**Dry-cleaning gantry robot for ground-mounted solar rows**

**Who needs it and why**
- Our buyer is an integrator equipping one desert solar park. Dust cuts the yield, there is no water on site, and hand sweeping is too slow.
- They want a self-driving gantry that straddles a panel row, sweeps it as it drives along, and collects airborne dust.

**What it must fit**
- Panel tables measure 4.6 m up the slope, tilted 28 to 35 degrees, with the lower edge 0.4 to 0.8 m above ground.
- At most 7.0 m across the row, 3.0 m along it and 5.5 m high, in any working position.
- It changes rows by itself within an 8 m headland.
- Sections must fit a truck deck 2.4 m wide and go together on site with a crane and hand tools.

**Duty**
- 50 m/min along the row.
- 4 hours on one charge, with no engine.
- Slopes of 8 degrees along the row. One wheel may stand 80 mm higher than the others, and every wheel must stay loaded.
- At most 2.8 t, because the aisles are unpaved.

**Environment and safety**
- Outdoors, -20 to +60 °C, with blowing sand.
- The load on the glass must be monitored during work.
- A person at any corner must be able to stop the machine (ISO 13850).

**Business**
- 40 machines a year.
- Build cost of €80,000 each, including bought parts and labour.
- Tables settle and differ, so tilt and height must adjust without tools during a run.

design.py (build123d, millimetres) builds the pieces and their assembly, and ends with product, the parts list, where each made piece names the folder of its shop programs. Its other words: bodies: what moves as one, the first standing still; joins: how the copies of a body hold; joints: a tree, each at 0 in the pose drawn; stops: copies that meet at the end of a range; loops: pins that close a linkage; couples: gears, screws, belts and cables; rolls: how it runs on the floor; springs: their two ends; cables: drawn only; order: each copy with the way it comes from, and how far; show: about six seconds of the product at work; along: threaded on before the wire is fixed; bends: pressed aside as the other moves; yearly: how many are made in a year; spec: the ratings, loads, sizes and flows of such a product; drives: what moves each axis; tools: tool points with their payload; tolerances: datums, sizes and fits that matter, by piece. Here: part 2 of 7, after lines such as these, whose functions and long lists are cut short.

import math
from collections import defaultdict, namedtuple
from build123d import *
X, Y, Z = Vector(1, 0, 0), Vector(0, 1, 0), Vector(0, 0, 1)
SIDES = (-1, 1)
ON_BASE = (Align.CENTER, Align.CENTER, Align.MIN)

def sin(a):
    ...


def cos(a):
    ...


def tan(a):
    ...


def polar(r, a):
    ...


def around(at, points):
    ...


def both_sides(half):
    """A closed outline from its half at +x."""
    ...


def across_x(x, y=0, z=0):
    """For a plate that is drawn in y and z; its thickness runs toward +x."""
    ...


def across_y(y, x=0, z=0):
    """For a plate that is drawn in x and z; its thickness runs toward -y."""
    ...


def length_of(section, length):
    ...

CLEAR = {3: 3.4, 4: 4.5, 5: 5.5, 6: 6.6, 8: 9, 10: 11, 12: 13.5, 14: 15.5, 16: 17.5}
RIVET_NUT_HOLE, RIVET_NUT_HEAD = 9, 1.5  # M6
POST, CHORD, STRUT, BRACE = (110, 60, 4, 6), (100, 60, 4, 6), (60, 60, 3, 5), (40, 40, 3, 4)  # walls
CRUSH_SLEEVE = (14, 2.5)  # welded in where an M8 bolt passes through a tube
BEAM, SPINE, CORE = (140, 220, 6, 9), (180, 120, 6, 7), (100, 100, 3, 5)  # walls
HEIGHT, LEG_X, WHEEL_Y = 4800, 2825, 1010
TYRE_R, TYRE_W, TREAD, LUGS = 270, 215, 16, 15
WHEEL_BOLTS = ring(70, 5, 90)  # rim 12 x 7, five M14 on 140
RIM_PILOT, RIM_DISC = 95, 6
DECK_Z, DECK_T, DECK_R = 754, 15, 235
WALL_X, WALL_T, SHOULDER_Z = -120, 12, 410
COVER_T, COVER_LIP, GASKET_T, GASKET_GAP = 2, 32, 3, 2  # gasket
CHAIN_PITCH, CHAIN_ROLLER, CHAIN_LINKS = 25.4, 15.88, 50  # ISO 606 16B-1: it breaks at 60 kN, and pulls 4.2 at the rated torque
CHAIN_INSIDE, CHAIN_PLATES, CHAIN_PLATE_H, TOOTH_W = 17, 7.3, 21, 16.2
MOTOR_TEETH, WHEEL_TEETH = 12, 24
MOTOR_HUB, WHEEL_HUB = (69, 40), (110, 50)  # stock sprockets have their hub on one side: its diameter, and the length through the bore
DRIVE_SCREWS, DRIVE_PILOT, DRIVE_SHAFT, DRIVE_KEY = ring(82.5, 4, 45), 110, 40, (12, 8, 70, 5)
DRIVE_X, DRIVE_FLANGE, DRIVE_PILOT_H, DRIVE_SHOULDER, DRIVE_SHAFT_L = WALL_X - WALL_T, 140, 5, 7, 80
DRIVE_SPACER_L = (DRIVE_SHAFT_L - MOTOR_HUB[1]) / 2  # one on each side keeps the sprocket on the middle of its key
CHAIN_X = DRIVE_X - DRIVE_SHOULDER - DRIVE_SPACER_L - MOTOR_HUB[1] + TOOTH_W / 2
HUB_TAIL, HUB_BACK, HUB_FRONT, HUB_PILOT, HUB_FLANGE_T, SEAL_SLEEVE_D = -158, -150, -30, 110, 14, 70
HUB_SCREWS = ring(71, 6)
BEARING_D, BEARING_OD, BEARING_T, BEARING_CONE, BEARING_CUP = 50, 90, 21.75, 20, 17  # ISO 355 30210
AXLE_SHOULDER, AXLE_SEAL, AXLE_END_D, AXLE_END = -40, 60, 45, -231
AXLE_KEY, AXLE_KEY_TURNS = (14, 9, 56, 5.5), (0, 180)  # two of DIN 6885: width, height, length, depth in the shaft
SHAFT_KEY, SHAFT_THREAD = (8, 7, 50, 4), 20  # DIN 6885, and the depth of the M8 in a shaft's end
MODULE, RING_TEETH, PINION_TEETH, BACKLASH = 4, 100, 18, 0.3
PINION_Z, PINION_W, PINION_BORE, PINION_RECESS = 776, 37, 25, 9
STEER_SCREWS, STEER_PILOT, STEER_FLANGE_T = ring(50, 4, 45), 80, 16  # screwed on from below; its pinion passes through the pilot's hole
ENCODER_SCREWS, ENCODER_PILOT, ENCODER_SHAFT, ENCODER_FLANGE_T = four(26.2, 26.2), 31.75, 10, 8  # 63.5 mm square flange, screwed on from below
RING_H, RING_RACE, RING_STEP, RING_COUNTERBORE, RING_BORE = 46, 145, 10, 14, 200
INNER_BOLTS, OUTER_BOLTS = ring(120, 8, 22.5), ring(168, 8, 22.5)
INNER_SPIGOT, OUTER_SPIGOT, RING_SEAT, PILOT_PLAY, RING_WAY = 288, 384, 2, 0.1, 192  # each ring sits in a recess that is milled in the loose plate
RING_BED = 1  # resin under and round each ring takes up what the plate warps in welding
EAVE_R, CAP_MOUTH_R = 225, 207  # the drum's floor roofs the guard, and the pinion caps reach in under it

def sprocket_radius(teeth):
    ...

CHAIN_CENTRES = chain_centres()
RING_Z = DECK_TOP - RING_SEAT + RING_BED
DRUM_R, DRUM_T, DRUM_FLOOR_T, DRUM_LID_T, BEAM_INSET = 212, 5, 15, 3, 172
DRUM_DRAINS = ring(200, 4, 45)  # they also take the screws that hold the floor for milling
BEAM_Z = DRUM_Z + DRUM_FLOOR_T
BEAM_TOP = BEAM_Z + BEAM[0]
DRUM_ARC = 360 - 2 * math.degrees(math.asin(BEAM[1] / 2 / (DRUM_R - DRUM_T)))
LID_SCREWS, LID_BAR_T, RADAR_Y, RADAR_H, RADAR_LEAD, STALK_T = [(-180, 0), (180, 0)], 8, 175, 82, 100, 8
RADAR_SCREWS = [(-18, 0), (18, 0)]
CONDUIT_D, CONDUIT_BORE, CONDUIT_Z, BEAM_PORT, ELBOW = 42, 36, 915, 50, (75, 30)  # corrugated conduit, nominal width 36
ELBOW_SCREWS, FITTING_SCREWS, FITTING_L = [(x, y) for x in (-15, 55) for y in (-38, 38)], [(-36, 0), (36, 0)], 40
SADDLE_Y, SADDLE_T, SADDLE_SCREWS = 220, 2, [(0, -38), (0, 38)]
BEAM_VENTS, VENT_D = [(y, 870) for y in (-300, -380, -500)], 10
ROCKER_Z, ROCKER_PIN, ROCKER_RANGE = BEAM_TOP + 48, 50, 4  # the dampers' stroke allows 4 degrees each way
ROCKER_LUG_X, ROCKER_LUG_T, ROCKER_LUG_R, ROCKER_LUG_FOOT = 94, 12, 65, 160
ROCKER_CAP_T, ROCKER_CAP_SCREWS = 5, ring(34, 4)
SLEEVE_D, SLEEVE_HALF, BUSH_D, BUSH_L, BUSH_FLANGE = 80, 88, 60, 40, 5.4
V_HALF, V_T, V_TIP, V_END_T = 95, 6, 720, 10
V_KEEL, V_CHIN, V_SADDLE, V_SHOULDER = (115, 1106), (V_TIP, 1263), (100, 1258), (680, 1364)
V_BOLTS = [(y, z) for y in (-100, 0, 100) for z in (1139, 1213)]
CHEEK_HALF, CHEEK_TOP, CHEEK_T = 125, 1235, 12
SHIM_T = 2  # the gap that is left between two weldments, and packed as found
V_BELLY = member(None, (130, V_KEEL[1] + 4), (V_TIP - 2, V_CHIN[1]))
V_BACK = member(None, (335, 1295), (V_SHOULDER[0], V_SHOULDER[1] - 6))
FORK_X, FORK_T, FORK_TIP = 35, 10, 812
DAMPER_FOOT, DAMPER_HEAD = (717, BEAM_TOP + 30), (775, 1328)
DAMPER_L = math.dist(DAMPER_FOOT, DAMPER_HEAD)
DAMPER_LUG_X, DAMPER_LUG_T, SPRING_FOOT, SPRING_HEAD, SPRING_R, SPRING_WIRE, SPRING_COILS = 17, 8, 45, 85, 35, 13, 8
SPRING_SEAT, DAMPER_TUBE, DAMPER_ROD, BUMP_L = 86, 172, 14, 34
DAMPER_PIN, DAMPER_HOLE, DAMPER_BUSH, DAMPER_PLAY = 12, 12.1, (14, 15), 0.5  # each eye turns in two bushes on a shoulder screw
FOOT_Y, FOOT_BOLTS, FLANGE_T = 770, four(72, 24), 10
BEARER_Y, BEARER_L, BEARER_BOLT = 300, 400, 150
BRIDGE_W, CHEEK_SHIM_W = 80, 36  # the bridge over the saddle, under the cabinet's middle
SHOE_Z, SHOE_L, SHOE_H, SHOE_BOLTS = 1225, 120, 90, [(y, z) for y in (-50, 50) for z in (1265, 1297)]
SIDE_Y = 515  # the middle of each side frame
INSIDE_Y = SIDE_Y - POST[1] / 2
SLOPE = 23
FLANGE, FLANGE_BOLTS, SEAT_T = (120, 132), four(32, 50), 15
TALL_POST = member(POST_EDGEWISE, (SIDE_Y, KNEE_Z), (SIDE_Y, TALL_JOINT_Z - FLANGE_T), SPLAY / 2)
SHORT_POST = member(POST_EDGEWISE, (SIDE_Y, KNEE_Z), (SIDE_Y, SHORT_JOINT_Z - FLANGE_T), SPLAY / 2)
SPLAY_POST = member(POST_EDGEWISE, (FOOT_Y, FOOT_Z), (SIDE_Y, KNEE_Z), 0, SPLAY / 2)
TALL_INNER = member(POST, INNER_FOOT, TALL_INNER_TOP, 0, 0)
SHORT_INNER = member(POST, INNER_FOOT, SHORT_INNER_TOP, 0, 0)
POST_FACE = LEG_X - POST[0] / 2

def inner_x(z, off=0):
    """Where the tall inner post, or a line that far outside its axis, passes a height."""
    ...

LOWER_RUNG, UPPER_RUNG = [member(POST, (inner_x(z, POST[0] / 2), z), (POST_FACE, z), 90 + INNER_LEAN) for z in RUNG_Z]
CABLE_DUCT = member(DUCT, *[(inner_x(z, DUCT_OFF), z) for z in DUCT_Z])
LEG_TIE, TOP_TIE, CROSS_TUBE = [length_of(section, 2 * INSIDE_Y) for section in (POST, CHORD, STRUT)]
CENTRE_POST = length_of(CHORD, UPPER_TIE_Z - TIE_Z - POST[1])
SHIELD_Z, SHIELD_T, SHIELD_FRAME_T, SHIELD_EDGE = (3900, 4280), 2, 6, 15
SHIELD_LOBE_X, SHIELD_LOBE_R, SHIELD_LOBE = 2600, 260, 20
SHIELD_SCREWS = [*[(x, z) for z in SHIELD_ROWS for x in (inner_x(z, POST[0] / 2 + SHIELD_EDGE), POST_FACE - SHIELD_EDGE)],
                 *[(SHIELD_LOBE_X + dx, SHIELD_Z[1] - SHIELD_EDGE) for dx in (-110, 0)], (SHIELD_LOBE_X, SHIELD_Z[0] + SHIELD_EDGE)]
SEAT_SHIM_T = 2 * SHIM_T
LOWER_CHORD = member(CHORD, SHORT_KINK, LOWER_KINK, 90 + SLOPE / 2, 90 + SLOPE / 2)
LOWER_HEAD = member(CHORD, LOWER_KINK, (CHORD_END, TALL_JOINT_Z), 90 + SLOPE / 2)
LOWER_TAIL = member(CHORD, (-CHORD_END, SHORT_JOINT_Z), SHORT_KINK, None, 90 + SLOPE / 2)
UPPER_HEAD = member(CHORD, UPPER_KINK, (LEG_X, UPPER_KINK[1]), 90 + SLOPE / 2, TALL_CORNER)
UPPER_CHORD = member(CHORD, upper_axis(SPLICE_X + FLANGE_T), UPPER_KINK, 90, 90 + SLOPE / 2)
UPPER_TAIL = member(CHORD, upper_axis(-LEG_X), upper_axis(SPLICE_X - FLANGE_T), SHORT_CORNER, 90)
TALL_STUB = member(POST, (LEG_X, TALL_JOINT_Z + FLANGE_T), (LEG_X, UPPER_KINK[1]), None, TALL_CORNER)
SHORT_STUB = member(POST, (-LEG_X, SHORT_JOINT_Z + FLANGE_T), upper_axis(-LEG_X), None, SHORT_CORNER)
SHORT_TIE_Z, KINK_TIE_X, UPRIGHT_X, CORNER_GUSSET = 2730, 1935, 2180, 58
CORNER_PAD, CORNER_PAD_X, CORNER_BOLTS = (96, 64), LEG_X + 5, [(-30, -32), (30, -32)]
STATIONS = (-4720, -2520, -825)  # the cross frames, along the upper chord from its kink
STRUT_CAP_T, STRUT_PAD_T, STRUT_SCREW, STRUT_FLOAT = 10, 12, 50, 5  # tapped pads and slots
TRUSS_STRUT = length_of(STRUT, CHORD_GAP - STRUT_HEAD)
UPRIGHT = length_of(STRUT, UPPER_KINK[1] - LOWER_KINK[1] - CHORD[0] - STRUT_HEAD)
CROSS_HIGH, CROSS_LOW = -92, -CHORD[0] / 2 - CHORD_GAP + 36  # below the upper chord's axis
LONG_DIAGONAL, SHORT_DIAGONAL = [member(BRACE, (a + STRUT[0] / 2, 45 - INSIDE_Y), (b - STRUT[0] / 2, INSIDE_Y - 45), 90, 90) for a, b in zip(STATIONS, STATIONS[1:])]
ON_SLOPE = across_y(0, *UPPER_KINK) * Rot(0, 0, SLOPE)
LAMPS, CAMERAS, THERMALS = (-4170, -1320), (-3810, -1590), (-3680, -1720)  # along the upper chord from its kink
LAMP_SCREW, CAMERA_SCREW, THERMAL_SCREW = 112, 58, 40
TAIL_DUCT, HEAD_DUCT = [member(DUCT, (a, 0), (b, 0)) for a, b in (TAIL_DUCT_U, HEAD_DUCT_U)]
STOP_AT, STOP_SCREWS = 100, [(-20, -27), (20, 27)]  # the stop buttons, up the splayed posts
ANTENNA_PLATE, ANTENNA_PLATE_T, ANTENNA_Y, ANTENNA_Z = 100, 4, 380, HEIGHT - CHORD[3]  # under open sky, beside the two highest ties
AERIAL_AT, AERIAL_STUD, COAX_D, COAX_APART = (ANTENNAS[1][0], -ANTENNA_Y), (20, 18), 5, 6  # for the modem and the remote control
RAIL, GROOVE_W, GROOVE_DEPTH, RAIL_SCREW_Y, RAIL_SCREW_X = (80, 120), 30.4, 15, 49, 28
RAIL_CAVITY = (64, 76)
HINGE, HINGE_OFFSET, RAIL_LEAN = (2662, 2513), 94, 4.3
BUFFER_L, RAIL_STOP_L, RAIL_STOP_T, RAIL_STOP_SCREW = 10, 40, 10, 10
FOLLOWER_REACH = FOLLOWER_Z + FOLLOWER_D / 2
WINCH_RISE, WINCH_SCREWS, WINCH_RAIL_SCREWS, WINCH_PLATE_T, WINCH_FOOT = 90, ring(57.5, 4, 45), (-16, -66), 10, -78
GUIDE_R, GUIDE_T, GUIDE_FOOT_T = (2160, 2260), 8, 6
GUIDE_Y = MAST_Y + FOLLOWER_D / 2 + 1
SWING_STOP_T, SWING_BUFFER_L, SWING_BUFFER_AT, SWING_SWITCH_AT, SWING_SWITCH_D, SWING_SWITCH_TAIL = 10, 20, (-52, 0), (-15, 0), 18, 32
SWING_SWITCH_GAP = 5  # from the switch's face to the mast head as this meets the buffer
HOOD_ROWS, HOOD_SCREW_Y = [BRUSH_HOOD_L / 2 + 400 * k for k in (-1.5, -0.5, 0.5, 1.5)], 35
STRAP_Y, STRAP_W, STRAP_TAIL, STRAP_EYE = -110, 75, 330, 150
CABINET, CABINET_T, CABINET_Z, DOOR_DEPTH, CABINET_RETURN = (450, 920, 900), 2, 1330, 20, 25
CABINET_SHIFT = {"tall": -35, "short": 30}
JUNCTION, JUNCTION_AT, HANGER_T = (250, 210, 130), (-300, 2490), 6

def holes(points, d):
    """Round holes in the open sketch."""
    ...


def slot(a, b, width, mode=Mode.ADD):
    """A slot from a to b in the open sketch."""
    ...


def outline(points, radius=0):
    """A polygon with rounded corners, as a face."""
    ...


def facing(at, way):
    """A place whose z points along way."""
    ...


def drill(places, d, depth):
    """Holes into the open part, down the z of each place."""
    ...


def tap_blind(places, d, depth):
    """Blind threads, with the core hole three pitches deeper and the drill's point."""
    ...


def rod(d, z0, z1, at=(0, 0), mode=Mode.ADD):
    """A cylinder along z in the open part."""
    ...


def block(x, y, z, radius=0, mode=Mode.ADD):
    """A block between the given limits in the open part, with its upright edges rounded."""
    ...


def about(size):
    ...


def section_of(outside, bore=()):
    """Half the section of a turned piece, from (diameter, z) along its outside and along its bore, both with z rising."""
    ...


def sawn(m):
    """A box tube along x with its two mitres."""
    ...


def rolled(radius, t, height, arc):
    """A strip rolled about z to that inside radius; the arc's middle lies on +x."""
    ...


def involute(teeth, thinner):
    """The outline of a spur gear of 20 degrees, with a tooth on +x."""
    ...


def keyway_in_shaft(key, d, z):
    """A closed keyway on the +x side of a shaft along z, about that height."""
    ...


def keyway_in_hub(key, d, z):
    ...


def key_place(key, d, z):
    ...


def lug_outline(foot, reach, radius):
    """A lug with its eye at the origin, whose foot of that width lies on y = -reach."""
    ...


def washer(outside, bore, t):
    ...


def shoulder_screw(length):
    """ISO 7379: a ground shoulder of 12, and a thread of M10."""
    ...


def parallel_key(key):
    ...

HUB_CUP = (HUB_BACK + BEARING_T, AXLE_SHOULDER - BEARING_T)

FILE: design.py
HUB_OUTSIDE = [(HUB_PILOT - 2, HUB_TAIL), (HUB_PILOT, HUB_TAIL + 1), (HUB_PILOT, WALL_X), (170, WALL_X), (170, WALL_X + HUB_FLANGE_T), (112, WALL_X + HUB_FLANGE_T), (112, HUB_FRONT - 1), (110, HUB_FRONT)]
CUP_SEAT, CONE_SEAT, SET_SEAT = BEARING_OD - 0.04, BEARING_D + 0.02, BEARING_D  # the cups and the wheel's cone are pressed; the cone that sets the play is pushed on, js6
HUB_BORE = [(CUP_SEAT + 2, HUB_TAIL), (CUP_SEAT, HUB_TAIL + 1), (CUP_SEAT, HUB_CUP[0]), (80, HUB_CUP[0]), (80, HUB_CUP[1]), (CUP_SEAT, HUB_CUP[1]), (CUP_SEAT, HUB_FRONT - 1), (CUP_SEAT + 2, HUB_FRONT)]


def make_hub_housing():
    with BuildPart() as housing:
        revolve(section_of(HUB_OUTSIDE, HUB_BORE), Axis.Z)
        drill([Pos(x, y, WALL_X + HUB_FLANGE_T) for x, y in HUB_SCREWS], CLEAR[10], HUB_FLANGE_T)
    return housing.part


AXLE_FLANGE_T, AXLE_KEY_Z, AXLE_THREAD = 18, -200, 28
AXLE_OUTSIDE = [(AXLE_END_D - 2, AXLE_END), (AXLE_END_D - 0.02, AXLE_END + 1), (AXLE_END_D - 0.02, HUB_BACK + 1), (BEARING_D - 2, HUB_BACK + 1), (SET_SEAT, HUB_BACK + 2),
                (SET_SEAT, AXLE_SHOULDER - BEARING_CONE - 1), (CONE_SEAT, AXLE_SHOULDER - BEARING_CONE), (CONE_SEAT, AXLE_SHOULDER),
                (AXLE_SEAL - 2, AXLE_SHOULDER), (AXLE_SEAL, AXLE_SHOULDER + 2), (AXLE_SEAL, -AXLE_FLANGE_T - 5), (AXLE_SEAL + 10, -AXLE_FLANGE_T), (175, -AXLE_FLANGE_T), (175, 0), (RIM_PILOT - 0.1, 0), (RIM_PILOT - 0.1, 16), (RIM_PILOT - 4, 18)]


def make_axle():
    with BuildPart() as axle:
        revolve(section_of(AXLE_OUTSIDE), Axis.Z)
        drill([Pos(x, y, 0) for x, y in WHEEL_BOLTS], 14, AXLE_FLANGE_T)
        tap_blind([facing((0, 0, AXLE_END), -Z)], 12, AXLE_THREAD)
        with Locations(*[Rot(0, 0, a) for a in AXLE_KEY_TURNS]):
            keyway_in_shaft(AXLE_KEY, AXLE_END_D, AXLE_KEY_Z)
    return axle.part


BEARING_SHIM_T = 0.5  # as drawn; each hub is measured and given 0.5 to 1.4, for an end play of 0.03 to 0.13
SPACER_L = AXLE_SHOULDER - HUB_BACK - 2 * BEARING_CONE - BEARING_SHIM_T
SPACER_OUTSIDE, SPACER_BORE = [(57, 0), (58, 0.5), (58, SPACER_L - 0.5), (57, SPACER_L)], [(BEARING_D + 0.4, 0), (BEARING_D + 0.4, SPACER_L)]


def make_bearing_spacer():
    """With its shims it takes the end bolt's pull, and sets the play of the two taper roller bearings."""
    with BuildPart() as spacer:
        revolve(section_of(SPACER_OUTSIDE, SPACER_BORE), Axis.Z)
    return spacer.part


def make_bearing_shim():
    return washer(62, BEARING_D + 0.1, BEARING_SHIM_T)


SEAL_SLEEVE_L = round(HUB_BACK - CHAIN_X - TOOTH_W / 2, 1)
SEAL_SLEEVE_OUTSIDE = [(SEAL_SLEEVE_D - 1.5, 0), (SEAL_SLEEVE_D, 1.5), (SEAL_SLEEVE_D, SEAL_SLEEVE_L - 1.5), (SEAL_SLEEVE_D - 1.5, SEAL_SLEEVE_L)]
SEAL_SLEEVE_BORE = [(AXLE_END_D + 1.1, 0), (AXLE_END_D + 0.1, 0.5), (AXLE_END_D + 0.1, SEAL_SLEEVE_L - 0.5), (AXLE_END_D + 1.1, SEAL_SLEEVE_L)]
DRIVE_SPACER_OUTSIDE = [(57, 0), (58, 0.5), (58, DRIVE_SPACER_L - 0.5), (57, DRIVE_SPACER_L)]
DRIVE_SPACER_BORE = [(DRIVE_SHAFT + 1.2, 0), (DRIVE_SHAFT + 0.2, 0.5), (DRIVE_SHAFT + 0.2, DRIVE_SPACER_L - 0.5), (DRIVE_SHAFT + 1.2, DRIVE_SPACER_L)]


def make_seal_sleeve():
    """The end bolt clamps the inner cone through sprocket and sleeve. The inner seal runs on its hardened and ground outside."""
    with BuildPart() as sleeve:
        revolve(section_of(SEAL_SLEEVE_OUTSIDE, SEAL_SLEEVE_BORE), Axis.Z)
        with Locations(*[Rot(0, 0, a) for a in AXLE_KEY_TURNS]):
            keyway_in_hub(AXLE_KEY, AXLE_END_D, (0, SEAL_SLEEVE_L))
    return sleeve.part


def make_drive_spacer():
    with BuildPart() as spacer:
        revolve(section_of(DRIVE_SPACER_OUTSIDE, DRIVE_SPACER_BORE), Axis.Z)
        keyway_in_hub(DRIVE_KEY, DRIVE_SHAFT, (0, DRIVE_SPACER_L))
    return spacer.part


def make_axle_washer():
    return washer(60, CLEAR[12], 8)


def make_wheel_bearing_cup():
    with BuildPart() as cup:
        revolve(section_of([(BEARING_OD - 3, 0), (BEARING_OD, 1.5), (BEARING_OD, BEARING_CUP)], [(73.5, 0), (83.2, BEARING_CUP)]), Axis.Z)
    return cup.part


def make_wheel_bearing_cone():
    """The inner ring with its caged rollers, which are drawn as one ring."""
    front = BEARING_T - BEARING_CONE
    with BuildPart() as cone:
        revolve(section_of([(60, front), (60, 3), (75.1, 3), (83.1, BEARING_CUP), (68, 19.5), (68, BEARING_T)], [(BEARING_D, front), (BEARING_D, BEARING_T - 1.5), (BEARING_D + 3, BEARING_T)]), Axis.Z)
    return cone.part


def shaft_seal(d):
    """As fitted: its rubber jacket is pressed into the bore, and its lip onto the shaft."""
    lip, jacket = d / 2 - 0.3, BEARING_OD / 2 + 0.12
    with BuildPart() as seal:
        revolve(Plane.XZ * outline([(lip + 2, 0), (jacket, 0), (jacket, 7), (jacket - 3, 7), (jacket - 3, 2), (lip + 3.5, 2), (lip + 3, 6.5), (lip + 1.5, 6.5), (lip, 5)]), Axis.Z)
    return seal.part


def make_hub_seal():
    return shaft_seal(AXLE_SEAL)


def make_sprocket_seal():
    return shaft_seal(SEAL_SLEEVE_D)


def sprocket(teeth, bore, key, hub, way, key_turns=(0,)):
    """For 16B-1 chain: the teeth about z = 0 with a gap on +x, the hub toward way * z."""
    pitch, seat, ends = sprocket_radius(teeth), 0.505 * CHAIN_ROLLER, sorted((-way * TOOTH_W / 2, way * (hub[1] - TOOTH_W / 2)))
    with BuildPart() as wheel:
        with BuildSketch(Plane.XY.offset(-TOOTH_W / 2)):
            Circle(pitch + 5.5)
            with PolarLocations(pitch, teeth):
                Circle(seat, mode=Mode.SUBTRACT)
                add(outline([(-seat * cos(62), -seat * sin(62)), (9, -14.5), (9, 14.5), (-seat * cos(62), seat * sin(62))]), mode=Mode.SUBTRACT)
        extrude(amount=TOOTH_W)
        rod(hub[0], *ends)
        rod(bore, *ends, mode=Mode.SUBTRACT)
        with Locations(*[Rot(0, 0, a) for a in key_turns]):
            keyway_in_hub(key, bore, ends)
    return wheel.part


def make_motor_sprocket():
    return sprocket(MOTOR_TEETH, DRIVE_SHAFT, DRIVE_KEY, MOTOR_HUB, -1)


def make_wheel_sprocket():
    return sprocket(WHEEL_TEETH, AXLE_END_D, AXLE_KEY, WHEEL_HUB, 1, AXLE_KEY_TURNS)


def chain_pins():
    """The chain's pins, from the motor sprocket at the origin round the wheel sprocket on +x."""
    small, large = sprocket_radius(MOTOR_TEETH), sprocket_radius(WHEEL_TEETH)
    a = math.degrees(math.asin((small - large) / CHAIN_CENTRES))
    run, wrap = CHAIN_CENTRES * cos(a) / CHAIN_PITCH, WHEEL_TEETH * (0.5 - a / 180)
    pins = []
    for k in range(CHAIN_LINKS):
        if k < run:
            pins.append(Vector(*polar(small, 90 - a)) + Vector(*polar(k * CHAIN_PITCH, -a)))
        elif k < run + wrap:
            pins.append(Vector(CHAIN_CENTRES, 0) + Vector(*polar(large, 90 - a - (k - run) * 360 / WHEEL_TEETH)))
        elif k < 2 * run + wrap:
            pins.append(Vector(CHAIN_CENTRES, 0) + Vector(*polar(large, a - 90)) - Vector(*polar((k - run - wrap) * CHAIN_PITCH, a)))
        else:
            pins.append(Vector(*polar(small, a - 90 - (k - 2 * run - wrap) * 360 / MOTOR_TEETH)))
    return pins


def make_drive_chain():
    """The side plates of each side are drawn as one band."""
    pins = chain_pins()
    band = Wire.make_polygon(pins)
    with BuildPart() as chain:
        plates = Face(band.offset_2d(CHAIN_PLATE_H / 2, kind=Kind.INTERSECTION), [band.offset_2d(-CHAIN_PLATE_H / 2, kind=Kind.INTERSECTION)])
        for z in (-CHAIN_INSIDE / 2 - CHAIN_PLATES, CHAIN_INSIDE / 2):
            add(Solid.extrude(Pos(0, 0, z) * plates, Z * CHAIN_PLATES))
        with Locations(*pins):
            Cylinder(CHAIN_ROLLER / 2, CHAIN_INSIDE)
    return chain.part


def gearmotor_shaft(d, shoulder, length, key, centre):
    """The output of a planetary gearbox as sold, with its key and centre thread."""
    with BuildPart() as shaft:
        revolve(section_of([(d + 8, -30), (d + 8, shoulder), (d - 0.02, shoulder), (d - 0.02, shoulder + length - 2), (d - 2, shoulder + length - 1)]), Axis.Z)
        with Locations(key_place(key, d, shoulder + length / 2 - 1)):
            add(parallel_key(key))
        rod(centre, shoulder + length - 25, shoulder + length, mode=Mode.SUBTRACT)
    return shaft.part


def make_drive_gearmotor():
    """Its flange lies on z = 0: gearbox, 130 frame servo, brake and encoder cap."""
    with BuildPart() as motor:
        block(about(DRIVE_FLANGE), about(DRIVE_FLANGE), (-22, 0), 10)
        rod(DRIVE_PILOT, 0, DRIVE_PILOT_H)
        rod(138, -105, -22)
        block(about(130), about(130), (-262, -105), 18)
        rod(100, -318, -262)
        for y in ((-24, 2), (6, 24)):
            block((62, 86), y, (-250, -200), 4)  # plugs for the phases, and for brake and encoder
        rod(DRIVE_SHAFT + 8.1, -30.1, DRIVE_PILOT_H, mode=Mode.SUBTRACT)
        drill([Pos(x, y, 0) for x, y in DRIVE_SCREWS], 10, 18)
    return motor.part


def make_drive_gearmotor_shaft():
    return gearmotor_shaft(DRIVE_SHAFT, DRIVE_SHOULDER, DRIVE_SHAFT_L, DRIVE_KEY, 12)


def make_steering_gearmotor():
    with BuildPart() as motor:
        block(about(90), about(90), (-STEER_FLANGE_T, 0), 5)
        rod(STEER_PILOT, 0, 8)
        rod(86, -112, -STEER_FLANGE_T)
        block(about(60), about(60), (-255, -112), 8)
        block(about(24), (-48, -28), (-245, -215), 3)  # plug
        rod(PINION_BORE + 8.1, -30.1, 8, mode=Mode.SUBTRACT)
        drill([Pos(x, y, 0) for x, y in STEER_SCREWS], CLEAR[6], STEER_FLANGE_T)
    return motor.part


def make_steering_gearmotor_shaft():
    return gearmotor_shaft(PINION_BORE, PINION_Z - DECK_Z, PINION_W - PINION_RECESS, (*SHAFT_KEY[:2], 25, SHAFT_KEY[3]), 8)


PINION_TIP = MODULE * (PINION_TEETH + 2) - 0.5  # turned down to pass through the deck
PINION_OUTSIDE = [(PINION_TIP, 0), (PINION_TIP, PINION_W)]
PINION_INSIDE = [(PINION_BORE + 1, 0), (PINION_BORE, 0.5), (PINION_BORE, PINION_W - PINION_RECESS), (42, PINION_W - PINION_RECESS), (42, PINION_W)]


def make_steering_pinion():
    with BuildPart() as pinion:
        revolve(section_of(PINION_OUTSIDE, PINION_INSIDE), Axis.Z)
        extrude(involute(PINION_TEETH, BACKLASH / 2), PINION_W, mode=Mode.INTERSECT)
        keyway_in_hub(SHAFT_KEY, PINION_BORE, (0, PINION_W))
    return pinion.part


def make_steering_encoder():
    with BuildPart() as encoder:
        block(about(63.5), about(63.5), (-ENCODER_FLANGE_T, 0), 3)
        rod(58, -52, 0)
        rod(ENCODER_PILOT, 0, 10)
        rod(14, -64, -52)  # plug
        rod(ENCODER_SHAFT + 0.1, -20.1, 10, mode=Mode.SUBTRACT)
        drill([Pos(x, y, 0) for x, y in ENCODER_SCREWS], CLEAR[5], ENCODER_FLANGE_T)
    return encoder.part


ENCODER_WHEEL_Z, ENCODER_WHEEL_W, ENCODER_HUB, ENCODER_SET_Z = 798, 14, 16, -10  # its hub hangs below the teeth
ENCODER_WHEEL_OUTSIDE = [(30, -ENCODER_HUB), (30, 0), (PINION_TIP, 0), (PINION_TIP, ENCODER_WHEEL_W)]
ENCODER_WHEEL_BORE = [(ENCODER_SHAFT, -ENCODER_HUB), (ENCODER_SHAFT, ENCODER_WHEEL_W)]


def make_steering_encoder_shaft():
    with BuildPart() as shaft:
        rod(ENCODER_SHAFT - 0.02, -20, 50)
        block((ENCODER_SHAFT / 2 - 1, ENCODER_SHAFT), about(10), (22, 50), mode=Mode.SUBTRACT)  # flat for the set screw
    return shaft.part


def make_encoder_pinion():
    with BuildPart() as pinion:
        revolve(section_of(ENCODER_WHEEL_OUTSIDE, ENCODER_WHEEL_BORE), Axis.Z)
        extrude(Pos(0, 0, -ENCODER_HUB) * involute(PINION_TEETH, BACKLASH / 2), ENCODER_HUB + ENCODER_WHEEL_W, mode=Mode.INTERSECT)
        drill([facing((15, 0, ENCODER_SET_Z), X)], 5, 15)
    return pinion.part


def make_slewing_outer_ring():
    with BuildPart() as outer:
        extrude(involute(RING_TEETH, BACKLASH / 2), PINION_Z + PINION_W - RING_Z - RING_STEP)
        rod(OUTER_SPIGOT, 0, RING_H)
        rod(2 * RING_RACE + 2, 0, RING_H, mode=Mode.SUBTRACT)
        with Locations((0, 0, (RING_H - RING_STEP) / 2)):
            Torus(RING_RACE, 10.05, mode=Mode.SUBTRACT)  # raceway
        drill([Pos(x, y, RING_H) for x, y in OUTER_BOLTS], 12, 30)
    return outer.part


RING_NIPPLE = facing((RING_BORE / 2 + 0.5, 0, (RING_H + RING_STEP) / 2), -X)  # on a spot face in the bore, under the drum's lid


def make_slewing_inner_ring():
    """With its balls, which are drawn as one ring."""
    with BuildPart() as inner:
        rod(INNER_SPIGOT, 0, RING_H)
        with Locations((0, 0, (RING_H + RING_STEP) / 2)):
            Torus(RING_RACE, 10)
        rod(RING_BORE, 0, RING_H, mode=Mode.SUBTRACT)
        drill([RING_NIPPLE * Pos(0, 0, 2)], 12, 2)
        drill([RING_NIPPLE], 6, 10)
        drill([Pos(x, y, RING_H) for x, y in INNER_BOLTS], CLEAR[12], RING_H)
        drill([Pos(x, y, RING_H) for x, y in INNER_BOLTS], 20, RING_COUNTERBORE)
    return inner.part


def ring_bed(outside, bore, bolts):
    """The ring is set into the wet resin, the inner one with feelers at its pinions. Its screws are tightened when the resin has cured."""
    with BuildPart() as bed:
        revolve(section_of([(outside + 2 * RING_BED, z) for z in (0, RING_SEAT)], [(bore, 0), (bore, RING_BED), (outside, RING_BED), (outside, RING_SEAT)]), Axis.Z)
        drill([Pos(x, y, RING_BED) for x, y in bolts], CLEAR[12], RING_BED)
    return bed.part


def make_inner_ring_bed():
    return ring_bed(INNER_SPIGOT, RING_BORE, INNER_BOLTS)


def make_outer_ring_bed():
    return ring_bed(OUTER_SPIGOT, 2 * RING_RACE + 2, OUTER_BOLTS)


RIM_SEAT, RIM_HALF = 152, 89


def make_rim():
    flange = [(RIM_SEAT, RIM_HALF), (165, RIM_HALF), (166, 95), (162, 98), (RIM_SEAT - 4, 93), (RIM_SEAT - 4, 62), (134, 50), (134, 28), (124, 18)]
    back = [(134, -20), (134, -50), (RIM_SEAT - 4, -62), (RIM_SEAT - 4, -93), (162, -98), (166, -95), (165, -RIM_HALF), (RIM_SEAT, -RIM_HALF)]
    disc = [(105, RIM_DISC), (RIM_PILOT / 2, RIM_DISC), (RIM_PILOT / 2, 0), (106, 0), (128, 12), (134, 12)]
    well = [(RIM_SEAT, -60), (138, -48), (138, 48), (RIM_SEAT, 60)]
    with BuildPart() as rim:
        revolve(Plane.XZ * outline([*flange, *disc, *back, *well]), Axis.Z)
        drill([Pos(x, y, RIM_DISC) for x, y in WHEEL_BOLTS], CLEAR[14], RIM_DISC)
        with Locations(Pos(136, 0, 42) * Rot(0, -35, 0)):
            Cylinder(4.5, 42, align=ON_BASE)  # valve
    return rim.part


def make_tyre():
    half, crown = TYRE_W / 2, TYRE_R - TREAD
    bar = [(-14, -8), (16, -14), (24, 14), (54, 44), (58, 120), (4, 120), (2, 56), (-18, 26)]  # a lug, round the tyre and across it
    tread = [(210, half), (242, half), (TYRE_R - 9, half - 11), (TYRE_R - 2, 70), (TYRE_R, 35)]
    with BuildPart() as tyre:
        for k in range(2 * LUGS):
            with BuildSketch(Plane(Rot(0, 0, 90 + 180 * k / LUGS) * across_x(231))):
                add(outline([(u, v * (-1) ** k) for u, v in bar]))
            extrude(amount=60)
        with BuildSketch(Plane.XZ):
            add(outline([*tread, *[(r, -z) for r, z in reversed(tread)]]))
        revolve(axis=Axis.Z, mode=Mode.INTERSECT)
        with BuildSketch(Plane.XZ):
            with BuildLine():
                Polyline((crown - 9, half - 16), (crown, 50), (crown, -50), (crown - 9, 16 - half))
                for s in (-1, 1):
                    ThreePointArc((167, s * RIM_HALF), (205, s * (half - 3)), (crown - 9, s * (half - 16)))
                Polyline((167, RIM_HALF), (RIM_SEAT, RIM_HALF), (RIM_SEAT, 74), (200, 90), (226, 80), (226, -80), (200, -90), (RIM_SEAT, -74), (RIM_SEAT, -RIM_HALF), (167, -RIM_HALF))
            make_face()
        revolve(axis=Axis.Z)
    return tyre.part


# Wheel beam, rocker and V base

WHEEL_BEAM = length_of(BEAM, 2 * (WHEEL_Y - BEAM_INSET))


def make_wheel_beam():
    with BuildPart() as beam:
        add(sawn(WHEEL_BEAM))
        port = facing((WHEEL_BEAM.length / 2, CONDUIT_Z - BEAM_Z - BEAM[0] / 2, -BEAM[1] / 2), -Z)
        drill([port], BEAM_PORT, BEAM[2])
        drill([port * Pos(x, y) for x, y in ELBOW_SCREWS + around((SADDLE_Y, 0), SADDLE_SCREWS)], 6, BEAM[2])
        drill([port * Pos(y, CONDUIT_Z - z) for y, z in BEAM_VENTS], VENT_D, BEAM[2])
    return beam.part


def make_drum_floor():
    """The tongue on -y lies under the beam."""
    with BuildPart() as floor:
        with BuildSketch():
            Circle(EAVE_R)
            add(outline([(-90, -280), (90, -280), (90, 0), (-90, 0)], 20))
            Circle(RING_WAY / 2, mode=Mode.SUBTRACT)
            holes(OUTER_BOLTS, CLEAR[12])
            holes(DRUM_DRAINS, CLEAR[6])
        extrude(amount=DRUM_FLOOR_T)
        rod(OUTER_SPIGOT + 2 * RING_BED, 0, RING_SEAT, mode=Mode.SUBTRACT)
    return floor.part


def make_drum_shell():
    return rolled(DRUM_R - DRUM_T, DRUM_T, BEAM[0], DRUM_ARC)


def make_lid_bar():
    with BuildPart() as bar:
        with BuildSketch():
            Circle(DRUM_R - DRUM_T)
            Rectangle(2 * DRUM_R, 30, mode=Mode.INTERSECT)
            holes(LID_SCREWS, 6)
        extrude(amount=LID_BAR_T)
    return bar.part


def make_drum_lid():
    with BuildPart() as lid:
        with BuildSketch():
            Circle(DRUM_R + 2)
            holes(LID_SCREWS, CLEAR[6])
            holes([(0, RADAR_LEAD)], 12.2)
        extrude(amount=DRUM_LID_T)
    return lid.part


def make_lid_gasket():
    return washer(2 * DRUM_R + 1, 2 * (DRUM_R - DRUM_T) + 1, GASKET_T)


def make_radar_stalk():
    with BuildPart() as stalk:
        with BuildSketch():
            add(outline(both_sides([(12, -RADAR_H), (8, -16), (26, -12), (26, 12)])))
            holes(RADAR_SCREWS, CLEAR[4])
        extrude(amount=STALK_T)
    return stalk.part


def make_obstacle_radar():
    with BuildPart() as radar:
        block(about(62), about(40), (0, 42), 8)
        chamfer(radar.edges().group_by(Axis.Z)[-1], 4)
        drill([facing((x, y, 0), -Z) for x, y in RADAR_SCREWS], 4, 10)
    return radar.part


def make_rocker_lug():
    """About the rocker pin. Both lugs are bored in line on the welded beam with a portable boring bar; its program takes one lug at a time."""
    reach = ROCKER_Z - BEAM_TOP
    with BuildPart() as lug:
        with BuildSketch():
            with BuildLine():
                ThreePointArc(polar(ROCKER_LUG_R, 25), (0, ROCKER_LUG_R), polar(ROCKER_LUG_R, 155))
                for s in (-1, 1):
                    TangentArc((s * ROCKER_LUG_R * cos(25), ROCKER_LUG_R * sin(25)), (s * ROCKER_LUG_FOOT, 4 - reach), tangent=(s * sin(25), -cos(25)))
                Polyline((-ROCKER_LUG_FOOT, 4 - reach), (-ROCKER_LUG_FOOT, -reach), (ROCKER_LUG_FOOT, -reach), (ROCKER_LUG_FOOT, 4 - reach))
            make_face()
            holes([(0, 0)], ROCKER_PIN)
            holes(ROCKER_CAP_SCREWS, 6)
        extrude(amount=ROCKER_LUG_T)
    return lug.part


ROCKER_HALF, ROCKER_THREAD = ROCKER_LUG_X + ROCKER_LUG_T, 14
ROCKER_PIN_OUTSIDE = [(ROCKER_PIN - 3, -ROCKER_HALF), (ROCKER_PIN - 0.05, 2 - ROCKER_HALF), (ROCKER_PIN - 0.05, ROCKER_HALF - 2), (ROCKER_PIN - 3, ROCKER_HALF)]


def make_rocker_pin():
    with BuildPart() as pin:
        revolve(section_of(ROCKER_PIN_OUTSIDE), Axis.Z)
        tap_blind([facing((0, 0, s * ROCKER_HALF), Z * s) for s in (-1, 1)], 6, ROCKER_THREAD)
    return pin.part


def make_rocker_cap():
    with BuildPart() as cap:
        with BuildSketch():
            Circle(45)
            holes([(0, 0), *ROCKER_CAP_SCREWS], CLEAR[6])
        extrude(amount=ROCKER_CAP_T)
    return cap.part


SLEEVE_OUTSIDE = [(SLEEVE_D - 2, -SLEEVE_HALF), (SLEEVE_D, 1 - SLEEVE_HALF), (SLEEVE_D, SLEEVE_HALF - 1), (SLEEVE_D - 2, SLEEVE_HALF)]
SLEEVE_BORE = [(BUSH_D + 2, -SLEEVE_HALF), (BUSH_D, 1 - SLEEVE_HALF), (BUSH_D, SLEEVE_HALF - 1), (BUSH_D + 2, SLEEVE_HALF)]
NIPPLE_AT = facing((SLEEVE_D / 2, 0, 0), X)  # grease fills the room between the bushes


def make_rocker_sleeve():
    with BuildPart() as sleeve:
        revolve(section_of(SLEEVE_OUTSIDE, SLEEVE_BORE), Axis.Z)
        drill([NIPPLE_AT], 6, SLEEVE_D / 2)
    return sleeve.part


def make_grease_nipple():
    with BuildPart() as nipple:
        with BuildSketch():
            RegularPolygon(3.5, 6, major_radius=False)
        extrude(amount=3)
        revolve(section_of([(6, -5.5), (6, 3), (4.9, 4.4), (4.9, 5.8), (6.5, 6.8), (6.5, 7.9), (3.2, 10.5)]), Axis.Z)
        rod(2.5, -5.5, 3, mode=Mode.SUBTRACT)
    return nipple.part


BUSH_OUTSIDE = [(BUSH_D - 1.5, -BUSH_L), (BUSH_D + 0.09, 1.5 - BUSH_L), (BUSH_D + 0.09, 0), (75, 0), (75, BUSH_FLANGE)]
BUSH_BORE = [(ROCKER_PIN + 2, -BUSH_L), (ROCKER_PIN + 0.1, 1 - BUSH_L), (ROCKER_PIN + 0.1, BUSH_FLANGE - 1), (ROCKER_PIN + 2, BUSH_FLANGE)]  # it closes by 0.07 when pressed in


def make_rocker_bush():
    with BuildPart() as bush:
        revolve(section_of(BUSH_OUTSIDE, BUSH_BORE), Axis.Z)
    return bush.part


def make_rocker_cheek():
    """It straddles the sleeve; its two heels meet the beam at the ends of the rocker's range."""
    heel = lambda y: (y, ROCKER_Z - (ROCKER_Z - BEAM_TOP) / cos(ROCKER_RANGE) + y * tan(ROCKER_RANGE))
    with BuildPart() as cheek:
        with BuildSketch():
            add(outline(both_sides([(SLEEVE_D / 2 + 0.1, ROCKER_Z), heel(SLEEVE_D / 2 + 0.1), heel(105), (90, 1060), (CHEEK_HALF, V_KEEL[1] - 8), (CHEEK_HALF, CHEEK_TOP)])))
            holes([(0, ROCKER_Z)], SLEEVE_D + 0.2)
            holes(V_BOLTS, 12)
        extrude(amount=CHEEK_T)
    return cheek.part


def make_cheek_shim():
    """One at each upright pair of bolts."""
    with BuildPart() as shim:
        with BuildSketch():
            add(outline(both_sides([(CHEEK_SHIM_W / 2, V_KEEL[1] + 10), (CHEEK_SHIM_W / 2, CHEEK_TOP)]), 4))
            holes([at for at in V_BOLTS if at[0] == 0], CLEAR[14])
        extrude(amount=SHIM_T)
    return shim.part

def v_outline():
    """A side of the V base, notched for the cabinet's bearers."""
    top = lambda y: (y, V_SADDLE[1] + (y - V_SADDLE[0]) * (V_SHOULDER[1] - V_SADDLE[1]) / (V_SHOULDER[0] - V_SADDLE[0]))
    seat, near, far = CABINET_Z - BRACE[0], BEARER_Y - BRACE[0] / 2 - 6, BEARER_Y + BRACE[0] / 2 + 1
    return outline(both_sides([V_KEEL, V_CHIN, (V_TIP, V_SHOULDER[1]), V_SHOULDER, top(far), (far, seat), (near, seat), V_SADDLE]))


def make_base_outer_side():
    with BuildPart() as side:
        with BuildSketch():
            add(v_outline())
            holes(V_BOLTS, CLEAR[12])
        extrude(amount=V_T)
    return side.part


def make_base_inner_side():
    with BuildPart() as side:
        with BuildSketch():
            add(v_outline())
            holes(V_BOLTS, CLEAR[12])
            with Locations((-SIDE_Y, 0), (SIDE_Y, 0)):
                holes(SHOE_BOLTS, CLEAR[12])
        extrude(amount=V_T)
    return side.part


def make_base_belly():
    with BuildPart() as belly:
        block((0, V_BELLY.length), about(2 * (V_HALF - V_T)), (0, V_T))
    return belly.part


def make_base_back():
    with BuildPart() as back:
        block((0, V_BACK.length), about(2 * (V_HALF - V_T)), (0, V_T))
    return back.part


def make_base_end():
    with BuildPart() as end:
        block(about(2 * V_HALF), (V_CHIN[1], V_SHOULDER[1]), (0, V_END_T))
    return end.part


def make_base_bridge():
    with BuildPart() as bridge:
        block(about(2 * (V_HALF - V_T)), about(BRIDGE_W), (0, V_T))
    return bridge.part


CABINET_POST = length_of(CHORD, CABINET_Z - V_SADDLE[1])


def make_cabinet_post():
    return sawn(CABINET_POST)


def make_shoe_nut_plate():
    with BuildPart() as plate:
        with BuildSketch():
            with Locations((0, (SHOE_BOLTS[0][1] + SHOE_BOLTS[1][1]) / 2)):
                RectangleRounded(FLANGE[1], 62, 6)
            holes(SHOE_BOLTS, 12)
        extrude(amount=12)
    return plate.part


def make_damper_fork():
    with BuildPart() as fork:
        with BuildSketch():
            add(outline([(V_TIP + V_END_T, V_CHIN[1]), (FORK_TIP - 8, V_CHIN[1]), (FORK_TIP, V_CHIN[1] + 8), (FORK_TIP, V_SHOULDER[1]), (V_TIP + V_END_T, V_SHOULDER[1])]))
            holes([DAMPER_HEAD], DAMPER_HOLE)
        extrude(amount=FORK_T)
    return fork.part


def make_damper_lug():
    with BuildPart() as lug:
        with BuildSketch():
            add(lug_outline(56, DAMPER_FOOT[1] - BEAM_TOP, 22))
            holes([(0, 0)], DAMPER_HOLE)
        extrude(amount=DAMPER_LUG_T)
    return lug.part


def damper_eye(width):
    with Locations(Rot(0, 90, 0)):
        Cylinder(17, 24)
        Cylinder(12, width)


def make_damper_body():
    """Along z from its lower eye, whose bore lies along x."""
    with BuildPart() as body:
        damper_eye(2 * (DAMPER_LUG_X - DAMPER_PLAY))
        revolve(section_of([(22, 10), (26, 24), (46, SPRING_FOOT - 7), (SPRING_SEAT, SPRING_FOOT - 5), (SPRING_SEAT, SPRING_FOOT), (42, SPRING_FOOT), (42, DAMPER_TUBE)]), Axis.Z)
        rod(DAMPER_ROD + 0.1, 42, DAMPER_TUBE, mode=Mode.SUBTRACT)
        drill([facing((DAMPER_LUG_X, 0, 0), X)], DAMPER_BUSH[0], 2 * DAMPER_LUG_X)
    return body.part


def make_damper_rod():
    """Down from its upper eye."""
    with BuildPart() as piston:
        damper_eye(2 * (FORK_X - DAMPER_PLAY))
        revolve(section_of([(DAMPER_ROD, -225), (DAMPER_ROD, -SPRING_HEAD), (SPRING_SEAT, -SPRING_HEAD), (SPRING_SEAT, 5 - SPRING_HEAD), (44, 9 - SPRING_HEAD), (44, -36), (22, -26), (22, -10)]), Axis.Z)
        drill([facing((FORK_X, 0, 0), X)], DAMPER_BUSH[0], 2 * FORK_X)
    return piston.part


def make_damper_bush():
    return washer(DAMPER_BUSH[0], DAMPER_PIN + 0.03, DAMPER_BUSH[1])


def make_damper_foot_screw():
    return shoulder_screw(2 * (DAMPER_LUG_X + DAMPER_LUG_T))


def make_damper_head_screw():
    return shoulder_screw(2 * (FORK_X + FORK_T))


def make_damper_buffer():
    """On the rod, under the spring's seat: the damper's tube meets it at 2.7 degrees of the rocker's 4."""
    with BuildPart() as buffer:
        revolve(section_of([(28, -BUMP_L), (40, 0)], [(DAMPER_ROD, -BUMP_L), (DAMPER_ROD, 0)]), Axis.Z)
    return buffer.part


SPRING_L = DAMPER_L - SPRING_FOOT - SPRING_HEAD


def make_damper_spring():
    """With its ends ground flat. Free it is 250 long, so it still presses at the end of the damper's stroke."""
    rise = SPRING_L / SPRING_COILS
    turn = Edge.make_helix(rise, rise, SPRING_R)
    wire = Plane(turn @ 0, z_dir=turn % 0) * Face(Wire.make_circle(SPRING_WIRE / 2))
    with BuildPart() as spring:
        add(Solid.sweep(wire, Wire([Pos(0, 0, k * rise) * turn for k in range(SPRING_COILS)]), is_frenet=True))
        block(about(100), about(100), (0, SPRING_L), mode=Mode.INTERSECT)
    return spring.part


def make_foot_flange():
    with BuildPart() as flange:
        with BuildSketch():
            RectangleRounded(180, 100, 8)
            holes(FOOT_BOLTS, CLEAR[12])
        extrude(amount=FLANGE_T)
    return flange.part


CABINET_BEARER = length_of(BRACE, BEARER_L)


def make_cabinet_bearer():
    """Drilled for the cabinet of either leg."""
    with BuildPart() as bearer:
        add(sawn(CABINET_BEARER))
        drill([Pos(BEARER_L / 2 + shift + s * BEARER_BOLT, 0, BRACE[1] / 2) for shift in CABINET_SHIFT.values() for s in (-1, 1)], CRUSH_SLEEVE[0], BRACE[1])
    return bearer.part


def crush_sleeve(length):
    with BuildPart() as sleeve:
        rod(CRUSH_SLEEVE[0], 0, length)
        rod(CRUSH_SLEEVE[0] - 2 * CRUSH_SLEEVE[1], 0, length, mode=Mode.SUBTRACT)
    return sleeve.part


def make_bearer_sleeve():
    return crush_sleeve(BRACE[1])


# Legs

def make_splayed_post():
    with BuildPart() as post:
        add(sawn(SPLAY_POST))
        drill([facing((STOP_AT + a, -POST[1] / 2, b), -Y) for a, b in STOP_SCREWS], 4, POST[2])
    return post.part


def make_tall_post():
    return sawn(TALL_POST)


def make_short_post():
    return sawn(SHORT_POST)


def make_tall_inner_post():
    return sawn(TALL_INNER)


def make_short_inner_post():
    return sawn(SHORT_INNER)


def make_lower_rung():
    return sawn(LOWER_RUNG)


def make_upper_rung():
    return sawn(UPPER_RUNG)


def make_leg_tie():
    return sawn(LEG_TIE)


def make_centre_post():
    return sawn(CENTRE_POST)


def make_cable_duct():
    return sawn(CABLE_DUCT)


def make_joint_flange():
    with BuildPart() as flange:
        with BuildSketch():
            RectangleRounded(*FLANGE, 8)
            holes(FLANGE_BOLTS, CLEAR[12])
        extrude(amount=FLANGE_T)
    return flange.part


def make_chord_seat():
    with BuildPart() as seat:
        with BuildSketch():
            RectangleRounded(*FLANGE, 8)
            holes(FLANGE_BOLTS, 12)
        extrude(amount=SEAT_T)
    return seat.part


def make_seat_shim():
    with BuildPart() as shim:
        with BuildSketch():
            RectangleRounded(*FLANGE, 8)
            holes(FLANGE_BOLTS, CLEAR[14])
        extrude(amount=SEAT_SHIM_T)
    return shim.part


def make_shoe_sole():
    with BuildPart() as sole:
        with BuildSketch():
            RectangleRounded(SHOE_L, FLANGE[1], 4)
            holes([(0, 0)], 17)  # drains the post
        extrude(amount=FLANGE_T)
    return sole.part


def make_shoe_upright():
    with BuildPart() as upright:
        with BuildSketch():
            with Locations((0, SHOE_Z + SHOE_H / 2)):
                RectangleRounded(FLANGE[1], SHOE_H, 4)
            holes(SHOE_BOLTS, CLEAR[12])
        extrude(amount=FLANGE_T)
    return upright.part


def shield_bay(inset, lap=0):
    """The opening between the tall leg's posts, less an inset all round, and lapping over both posts."""
    low, high, side = SHIELD_Z[0] + inset, SHIELD_Z[1] - inset, inset - lap
    return outline([(inner_x(low, POST[0] / 2 + side), low), (POST_FACE - side, low), (POST_FACE - side, high), (inner_x(high, POST[0] / 2 + side), high)], 5)


def make_shield_frame():
    """Welded behind the posts, and tapped for the shield."""
    with BuildPart() as rim:
        with BuildSketch():
            add(shield_bay(0, 25))
            add(shield_bay(2 * SHIELD_EDGE), mode=Mode.SUBTRACT)
            holes(SHIELD_SCREWS, 6)
        extrude(amount=SHIELD_FRAME_T)
    return rim.part


def make_winch_shield():
    """Closes the side of the tall leg beside the roller drives."""
    with BuildPart() as shield:
        with BuildSketch():
            with Locations((SHIELD_LOBE_X, SHIELD_Z[0] - SHIELD_LOBE)):
                Circle(SHIELD_LOBE_R, align=(Align.CENTER, Align.MIN))
                Rectangle(SHIELD_LOBE_R, 2 * SHIELD_LOBE, align=(Align.CENTER, Align.MIN), mode=Mode.INTERSECT)
            add(shield_bay(0, -2))
            holes(SHIELD_SCREWS, CLEAR[6])
        extrude(amount=SHIELD_T)
    return shield.part


# Truss

def make_lower_chord():
    return sawn(LOWER_CHORD)


def make_lower_chord_head():
    return sawn(LOWER_HEAD)


def make_lower_chord_tail():
    return sawn(LOWER_TAIL)


def sloping_chord(m):
    """A length of the upper chord, drilled on either side for the rivet nuts of lamps and cameras."""
    start = (ON_SLOPE.inverse() * across_y(0) * m.place).position.X
    on_it = lambda places, half: [u - start + s * half for u in places for s in (-1, 1) if 0 < u - start < m.length]
    with BuildPart() as chord:
        add(sawn(m))
        devices = on_it(LAMPS, LAMP_SCREW) + on_it(CAMERAS, CAMERA_SCREW) + on_it(THERMALS, THERMAL_SCREW)
        drill([facing((x, 0, s * CHORD[1] / 2), Z * s) for x in devices for s in (-1, 1)], RIVET_NUT_HOLE, CHORD[2])
    return chord.part


def make_upper_chord():
    return sloping_chord(UPPER_CHORD)


def make_upper_chord_tail():
    return sloping_chord(UPPER_TAIL)


def make_upper_chord_head():
    return sawn(UPPER_HEAD)


def make_tail_duct():
    return sawn(TAIL_DUCT)


def make_head_duct():
    return sawn(HEAD_DUCT)


def make_tall_stub():
    return sawn(TALL_STUB)


def make_short_stub():
    return sawn(SHORT_STUB)


def make_top_tie():
    return sawn(TOP_TIE)


def make_cross_tube():
    return sawn(CROSS_TUBE)


def make_low_cross_tube():
    with BuildPart() as tube:
        add(sawn(CROSS_TUBE))
        drill([Pos(INSIDE_Y + s * STRUT_SCREW, 0, STRUT[1] / 2) for s in (-1, 1)], CRUSH_SLEEVE[0], STRUT[1])
    return tube.part


def make_cross_tube_sleeve():
    return crush_sleeve(STRUT[1])


def make_truss_strut():
    return sawn(TRUSS_STRUT)


def make_truss_upright():
    return sawn(UPRIGHT)


def make_long_diagonal():
    return sawn(LONG_DIAGONAL)


def make_short_diagonal():
    return sawn(SHORT_DIAGONAL)


def strut_plate(hole, t, slotted=False):
    with BuildPart() as plate:
        with BuildSketch():
            RectangleRounded(2 * STRUT_SCREW + 40, STRUT[1], 5)
            for x in about(2 * STRUT_SCREW):
                if slotted:
                    slot((x - STRUT_FLOAT, 0), (x + STRUT_FLOAT, 0), hole, Mode.SUBTRACT)
                else:
                    holes([(x, 0)], hole)
        extrude(amount=t)
    return plate.part


def make_strut_cap():
    return strut_plate(CLEAR[10], STRUT_CAP_T, slotted=True)


def make_strut_shim():
    return strut_plate(CLEAR[10], SHIM_T)


def make_strut_pad():
    """Welded under the upper chord, and tapped for a strut's bolts."""
    return strut_plate(10, STRUT_PAD_T)


def make_arch_guide():
    """About the tall rail's hinge. It runs from its foot on the low cross tube to the top tie, and a tab holds it under the tie at the kink."""
    foot = across_y(0, *HINGE).inverse() * ON_SLOPE * Pos(STATIONS[2] + STRUT[0] / 2 + GUIDE_FOOT_T, CROSS_LOW)
    end, tab, under = LEG_X + POST[0] / 2 - CHORD[1] - HINGE[0], KINK_TIE_X - HINGE[0], HEIGHT - CHORD[0] - HINGE[1]
    with BuildPart() as guide:
        with BuildSketch():
            Circle(GUIDE_R[1])
            add(outline([(tab - 25, 1900), (tab + 25, 1900), (tab + 25, under), (tab - 25, under)]))
            Circle(GUIDE_R[0], mode=Mode.SUBTRACT)
            add(outline([(foot * Pos(0, -300)).position, (end, 1200), (end, 2400), (foot * Pos(0, 800)).position]), mode=Mode.INTERSECT)
            holes([polar(sum(GUIDE_R) / 2 + 28, a) for a in (101, 107)], 18)
        extrude(amount=GUIDE_T)
    return guide.part


def make_guide_spacer():
    """Keeps the arch guides apart, above the way of the mast's rollers."""
    with BuildPart() as spacer:
        with BuildSketch():
            Rectangle(2 * GUIDE_Y, 30)
        extrude(amount=GUIDE_T)
    return spacer.part


def make_swing_stop():
    """Welded between the arch guides at each end of the rail's swing, and tapped for a buffer and a switch."""
    with BuildPart() as stop:
        with BuildSketch():
            add(outline(both_sides([(GUIDE_Y, -20), (GUIDE_Y, 45)])))
            holes([SWING_BUFFER_AT], 8)
            holes([SWING_SWITCH_AT], SWING_SWITCH_D)
        extrude(amount=SWING_STOP_T)
    return stop.part


def make_swing_buffer():
    """Its stud points to -z."""
    with BuildPart() as buffer:
        rod(30, 0, SWING_BUFFER_L)
        rod(8, -SWING_STOP_T, 0)
    return buffer.part


def make_swing_switch():
    """With its lock nut. Its face stands behind the buffer's, which guards it, and senses the mast head before this lands."""
    with BuildPart() as switch:
        with BuildSketch(Plane.XY.offset(-SWING_STOP_T)):
            RegularPolygon(12, 6, major_radius=False)
        extrude(amount=-4)
        rod(SWING_SWITCH_D, -SWING_SWITCH_TAIL, SWING_BUFFER_L - SWING_SWITCH_GAP)
    return switch.part


def stud_plate(stud):
    with BuildPart() as plate:
        with BuildSketch():
            RectangleRounded(ANTENNA_PLATE, ANTENNA_PLATE, 5)
            holes([(0, 0)], stud + 0.5)
        extrude(amount=ANTENNA_PLATE_T)
    return plate.part


def make_antenna_plate():
    return stud_plate(12)


def make_aerial_plate():
    return stud_plate(AERIAL_STUD[0])


def make_corner_gusset():
    with BuildPart() as gusset:
        with BuildSketch():
            add(outline([(0, 0), (0, -CORNER_GUSSET), (8, -CORNER_GUSSET), (CORNER_GUSSET, -8), (CORNER_GUSSET, 0)]))
        extrude(amount=6)
    return gusset.part


def make_corner_pad():
    """Under a corner gusset. It is tapped for the eyes by which the truss is craned on to the legs; two bolts then close the threads."""
    with BuildPart() as pad:
        with BuildSketch():
            RectangleRounded(*CORNER_PAD, 6, align=(Align.CENTER, Align.MAX))
            holes(CORNER_BOLTS, 12)
        extrude(amount=SEAT_T)
    return pad.part


def make_guide_foot():
    with BuildPart() as foot:
        with BuildSketch():
            with Locations((0, 22)):
                RectangleRounded(200, 116, 6)
            holes([(-STRUT_SCREW, 0), (STRUT_SCREW, 0)], CLEAR[8])
        extrude(amount=GUIDE_FOOT_T)
    return foot.part


def make_box_hanger():
    """Welded under the short leg's top tie, for the junction box."""
    with BuildPart() as hanger:
        with BuildSketch():
            add(outline([(x * JUNCTION[0] / 2, y) for x, y in ((-1, -JUNCTION[1] / 2 - 25), (1, -JUNCTION[1] / 2 - 25), (1, SHORT_TIE_Z - CHORD[0] / 2 - JUNCTION_AT[1]), (-1, SHORT_TIE_Z - CHORD[0] / 2 - JUNCTION_AT[1]))]))
            holes(ear_holes(JUNCTION), 5)
        extrude(amount=HANGER_T)
    return hanger.part


def make_chain_hanger():
    """Welded under the first cross tube, for the drag chain's fixed end."""
    with BuildPart() as hanger:
        with BuildSketch():
            with Locations((15, 0)):
                RectangleRounded(90, 2 * HOOD_SCREW_Y + 30, 6)
            holes([(45, -HOOD_SCREW_Y), (45, HOOD_SCREW_Y)], 6)
        extrude(amount=6)
    return hanger.part


def make_lashing_strap():
    """Holds the brush for transport; here it hangs loose from the low cross tube, whose axis is z."""
    with BuildPart() as strap:
        with BuildSketch():
            RectangleRounded(STRUT[0] + 6, STRUT[1] + 6, STRUT[3] + 3)
            with Locations(Location((-STRUT[0] / 2 + 1, -STRUT[1] / 2 + 1), -SLOPE)):
                Rectangle(6, STRAP_TAIL, align=(Align.CENTER, Align.MAX))
            RectangleRounded(*STRUT[:2], STRUT[3], mode=Mode.SUBTRACT)
        extrude(amount=STRAP_W)
    return strap.part


def make_cross_strap():
    """The other transport strap, stowed across the truss with an eye round each lower chord."""
    x, y, radius = SIDE_Y + CHORD[1] / 2, CHORD[0] / 2, CHORD[3]
    with BuildPart() as strap:
        with BuildSketch():
            with Locations((0, -y)):
                Rectangle(2 * INSIDE_Y, 3, align=(Align.CENTER, Align.MAX))
            for s in SIDES:
                core = outline([(s * a, b) for a, b in ((x - radius, radius - y), (x - radius, y - radius), (INSIDE_Y + radius, y - radius), (INSIDE_Y - STRAP_EYE, radius - y))]).outer_wire()
                add(Face(core.offset_2d(radius + 3)))
                add(Face(core.offset_2d(radius)), mode=Mode.SUBTRACT)
        extrude(amount=STRAP_W)
    return strap.part


def cable_tie(side=0, top=0):
    """Round a chord, and round cables that stand that far off its side or its top."""
    depth, width, _, radius = CHORD
    x, y = depth / 2 - radius, width / 2 - radius
    core = outline([(-x, -y), (x + top, -y), (x + top, y), *[(0, y + side)] * bool(side), (-x, y)])
    with BuildPart() as tie:
        with BuildSketch():
            add(Face(core.outer_wire().offset_2d(radius + 1.5), [core.outer_wire().offset_2d(radius)]))
        extrude(amount=8)
    return tie.part


def make_trunk_tie():
    return cable_tie(side=35)


def make_lead_tie():
    return cable_tie(top=6.5)


# Lifts

def rail_section():
    """The extrusion: a track for the carriage's rollers in each side."""
    x, y = RAIL[0] / 2, RAIL[1] / 2
    track = [(GROOVE_W / 2, y), (GROOVE_W / 2, y - GROOVE_DEPTH), (-GROOVE_W / 2, y - GROOVE_DEPTH), (-GROOVE_W / 2, y)]
    half = [(x, y - 1.5), (x - 1.5, y), *track, (1.5 - x, y), (-x, y - 1.5)]
    a, b = RAIL_CAVITY[0] / 2, RAIL_CAVITY[1] / 2
    return [*half, *[(-u, -v) for u, v in half]], both_sides([(a - 6, -b), (a, 6 - b), (a, b - 6), (a - 6, b)])


def rail_stop_z(carriage, travel, way):
    """The middle of the stops that end the travel of a carriage from that height, upward or downward."""
    return carriage + travel[way > 0] + way * (FOLLOWER_REACH + BUFFER_L + RAIL_STOP_L / 2)


def lift_rail(ends, back_screws, stop_heights, winch_side):
    outside, cavity = rail_section()
    with BuildPart() as rail:
        with BuildSketch(Plane.XY.offset(ends[0])):
            add(outline(outside))
            add(outline(cavity), mode=Mode.SUBTRACT)
        extrude(amount=ends[1] - ends[0])
        tap_blind([facing((-RAIL[0] / 2, s * RAIL_SCREW_Y, z), -X) for s in (-1, 1) for z in back_screws], 8, 18)
        drill([facing((s * RAIL_SCREW_X, winch_side * RAIL[1] / 2, ends[1] + z), Y * winch_side) for s in (-1, 1) for z in WINCH_RAIL_SCREWS], 8, 28)
        drill([facing((0, s * (RAIL[1] / 2 - GROOVE_DEPTH), z + dz), Y * s) for s in (-1, 1) for z in stop_heights for dz in about(2 * RAIL_STOP_SCREW)], 6, 8)
    return rail.part
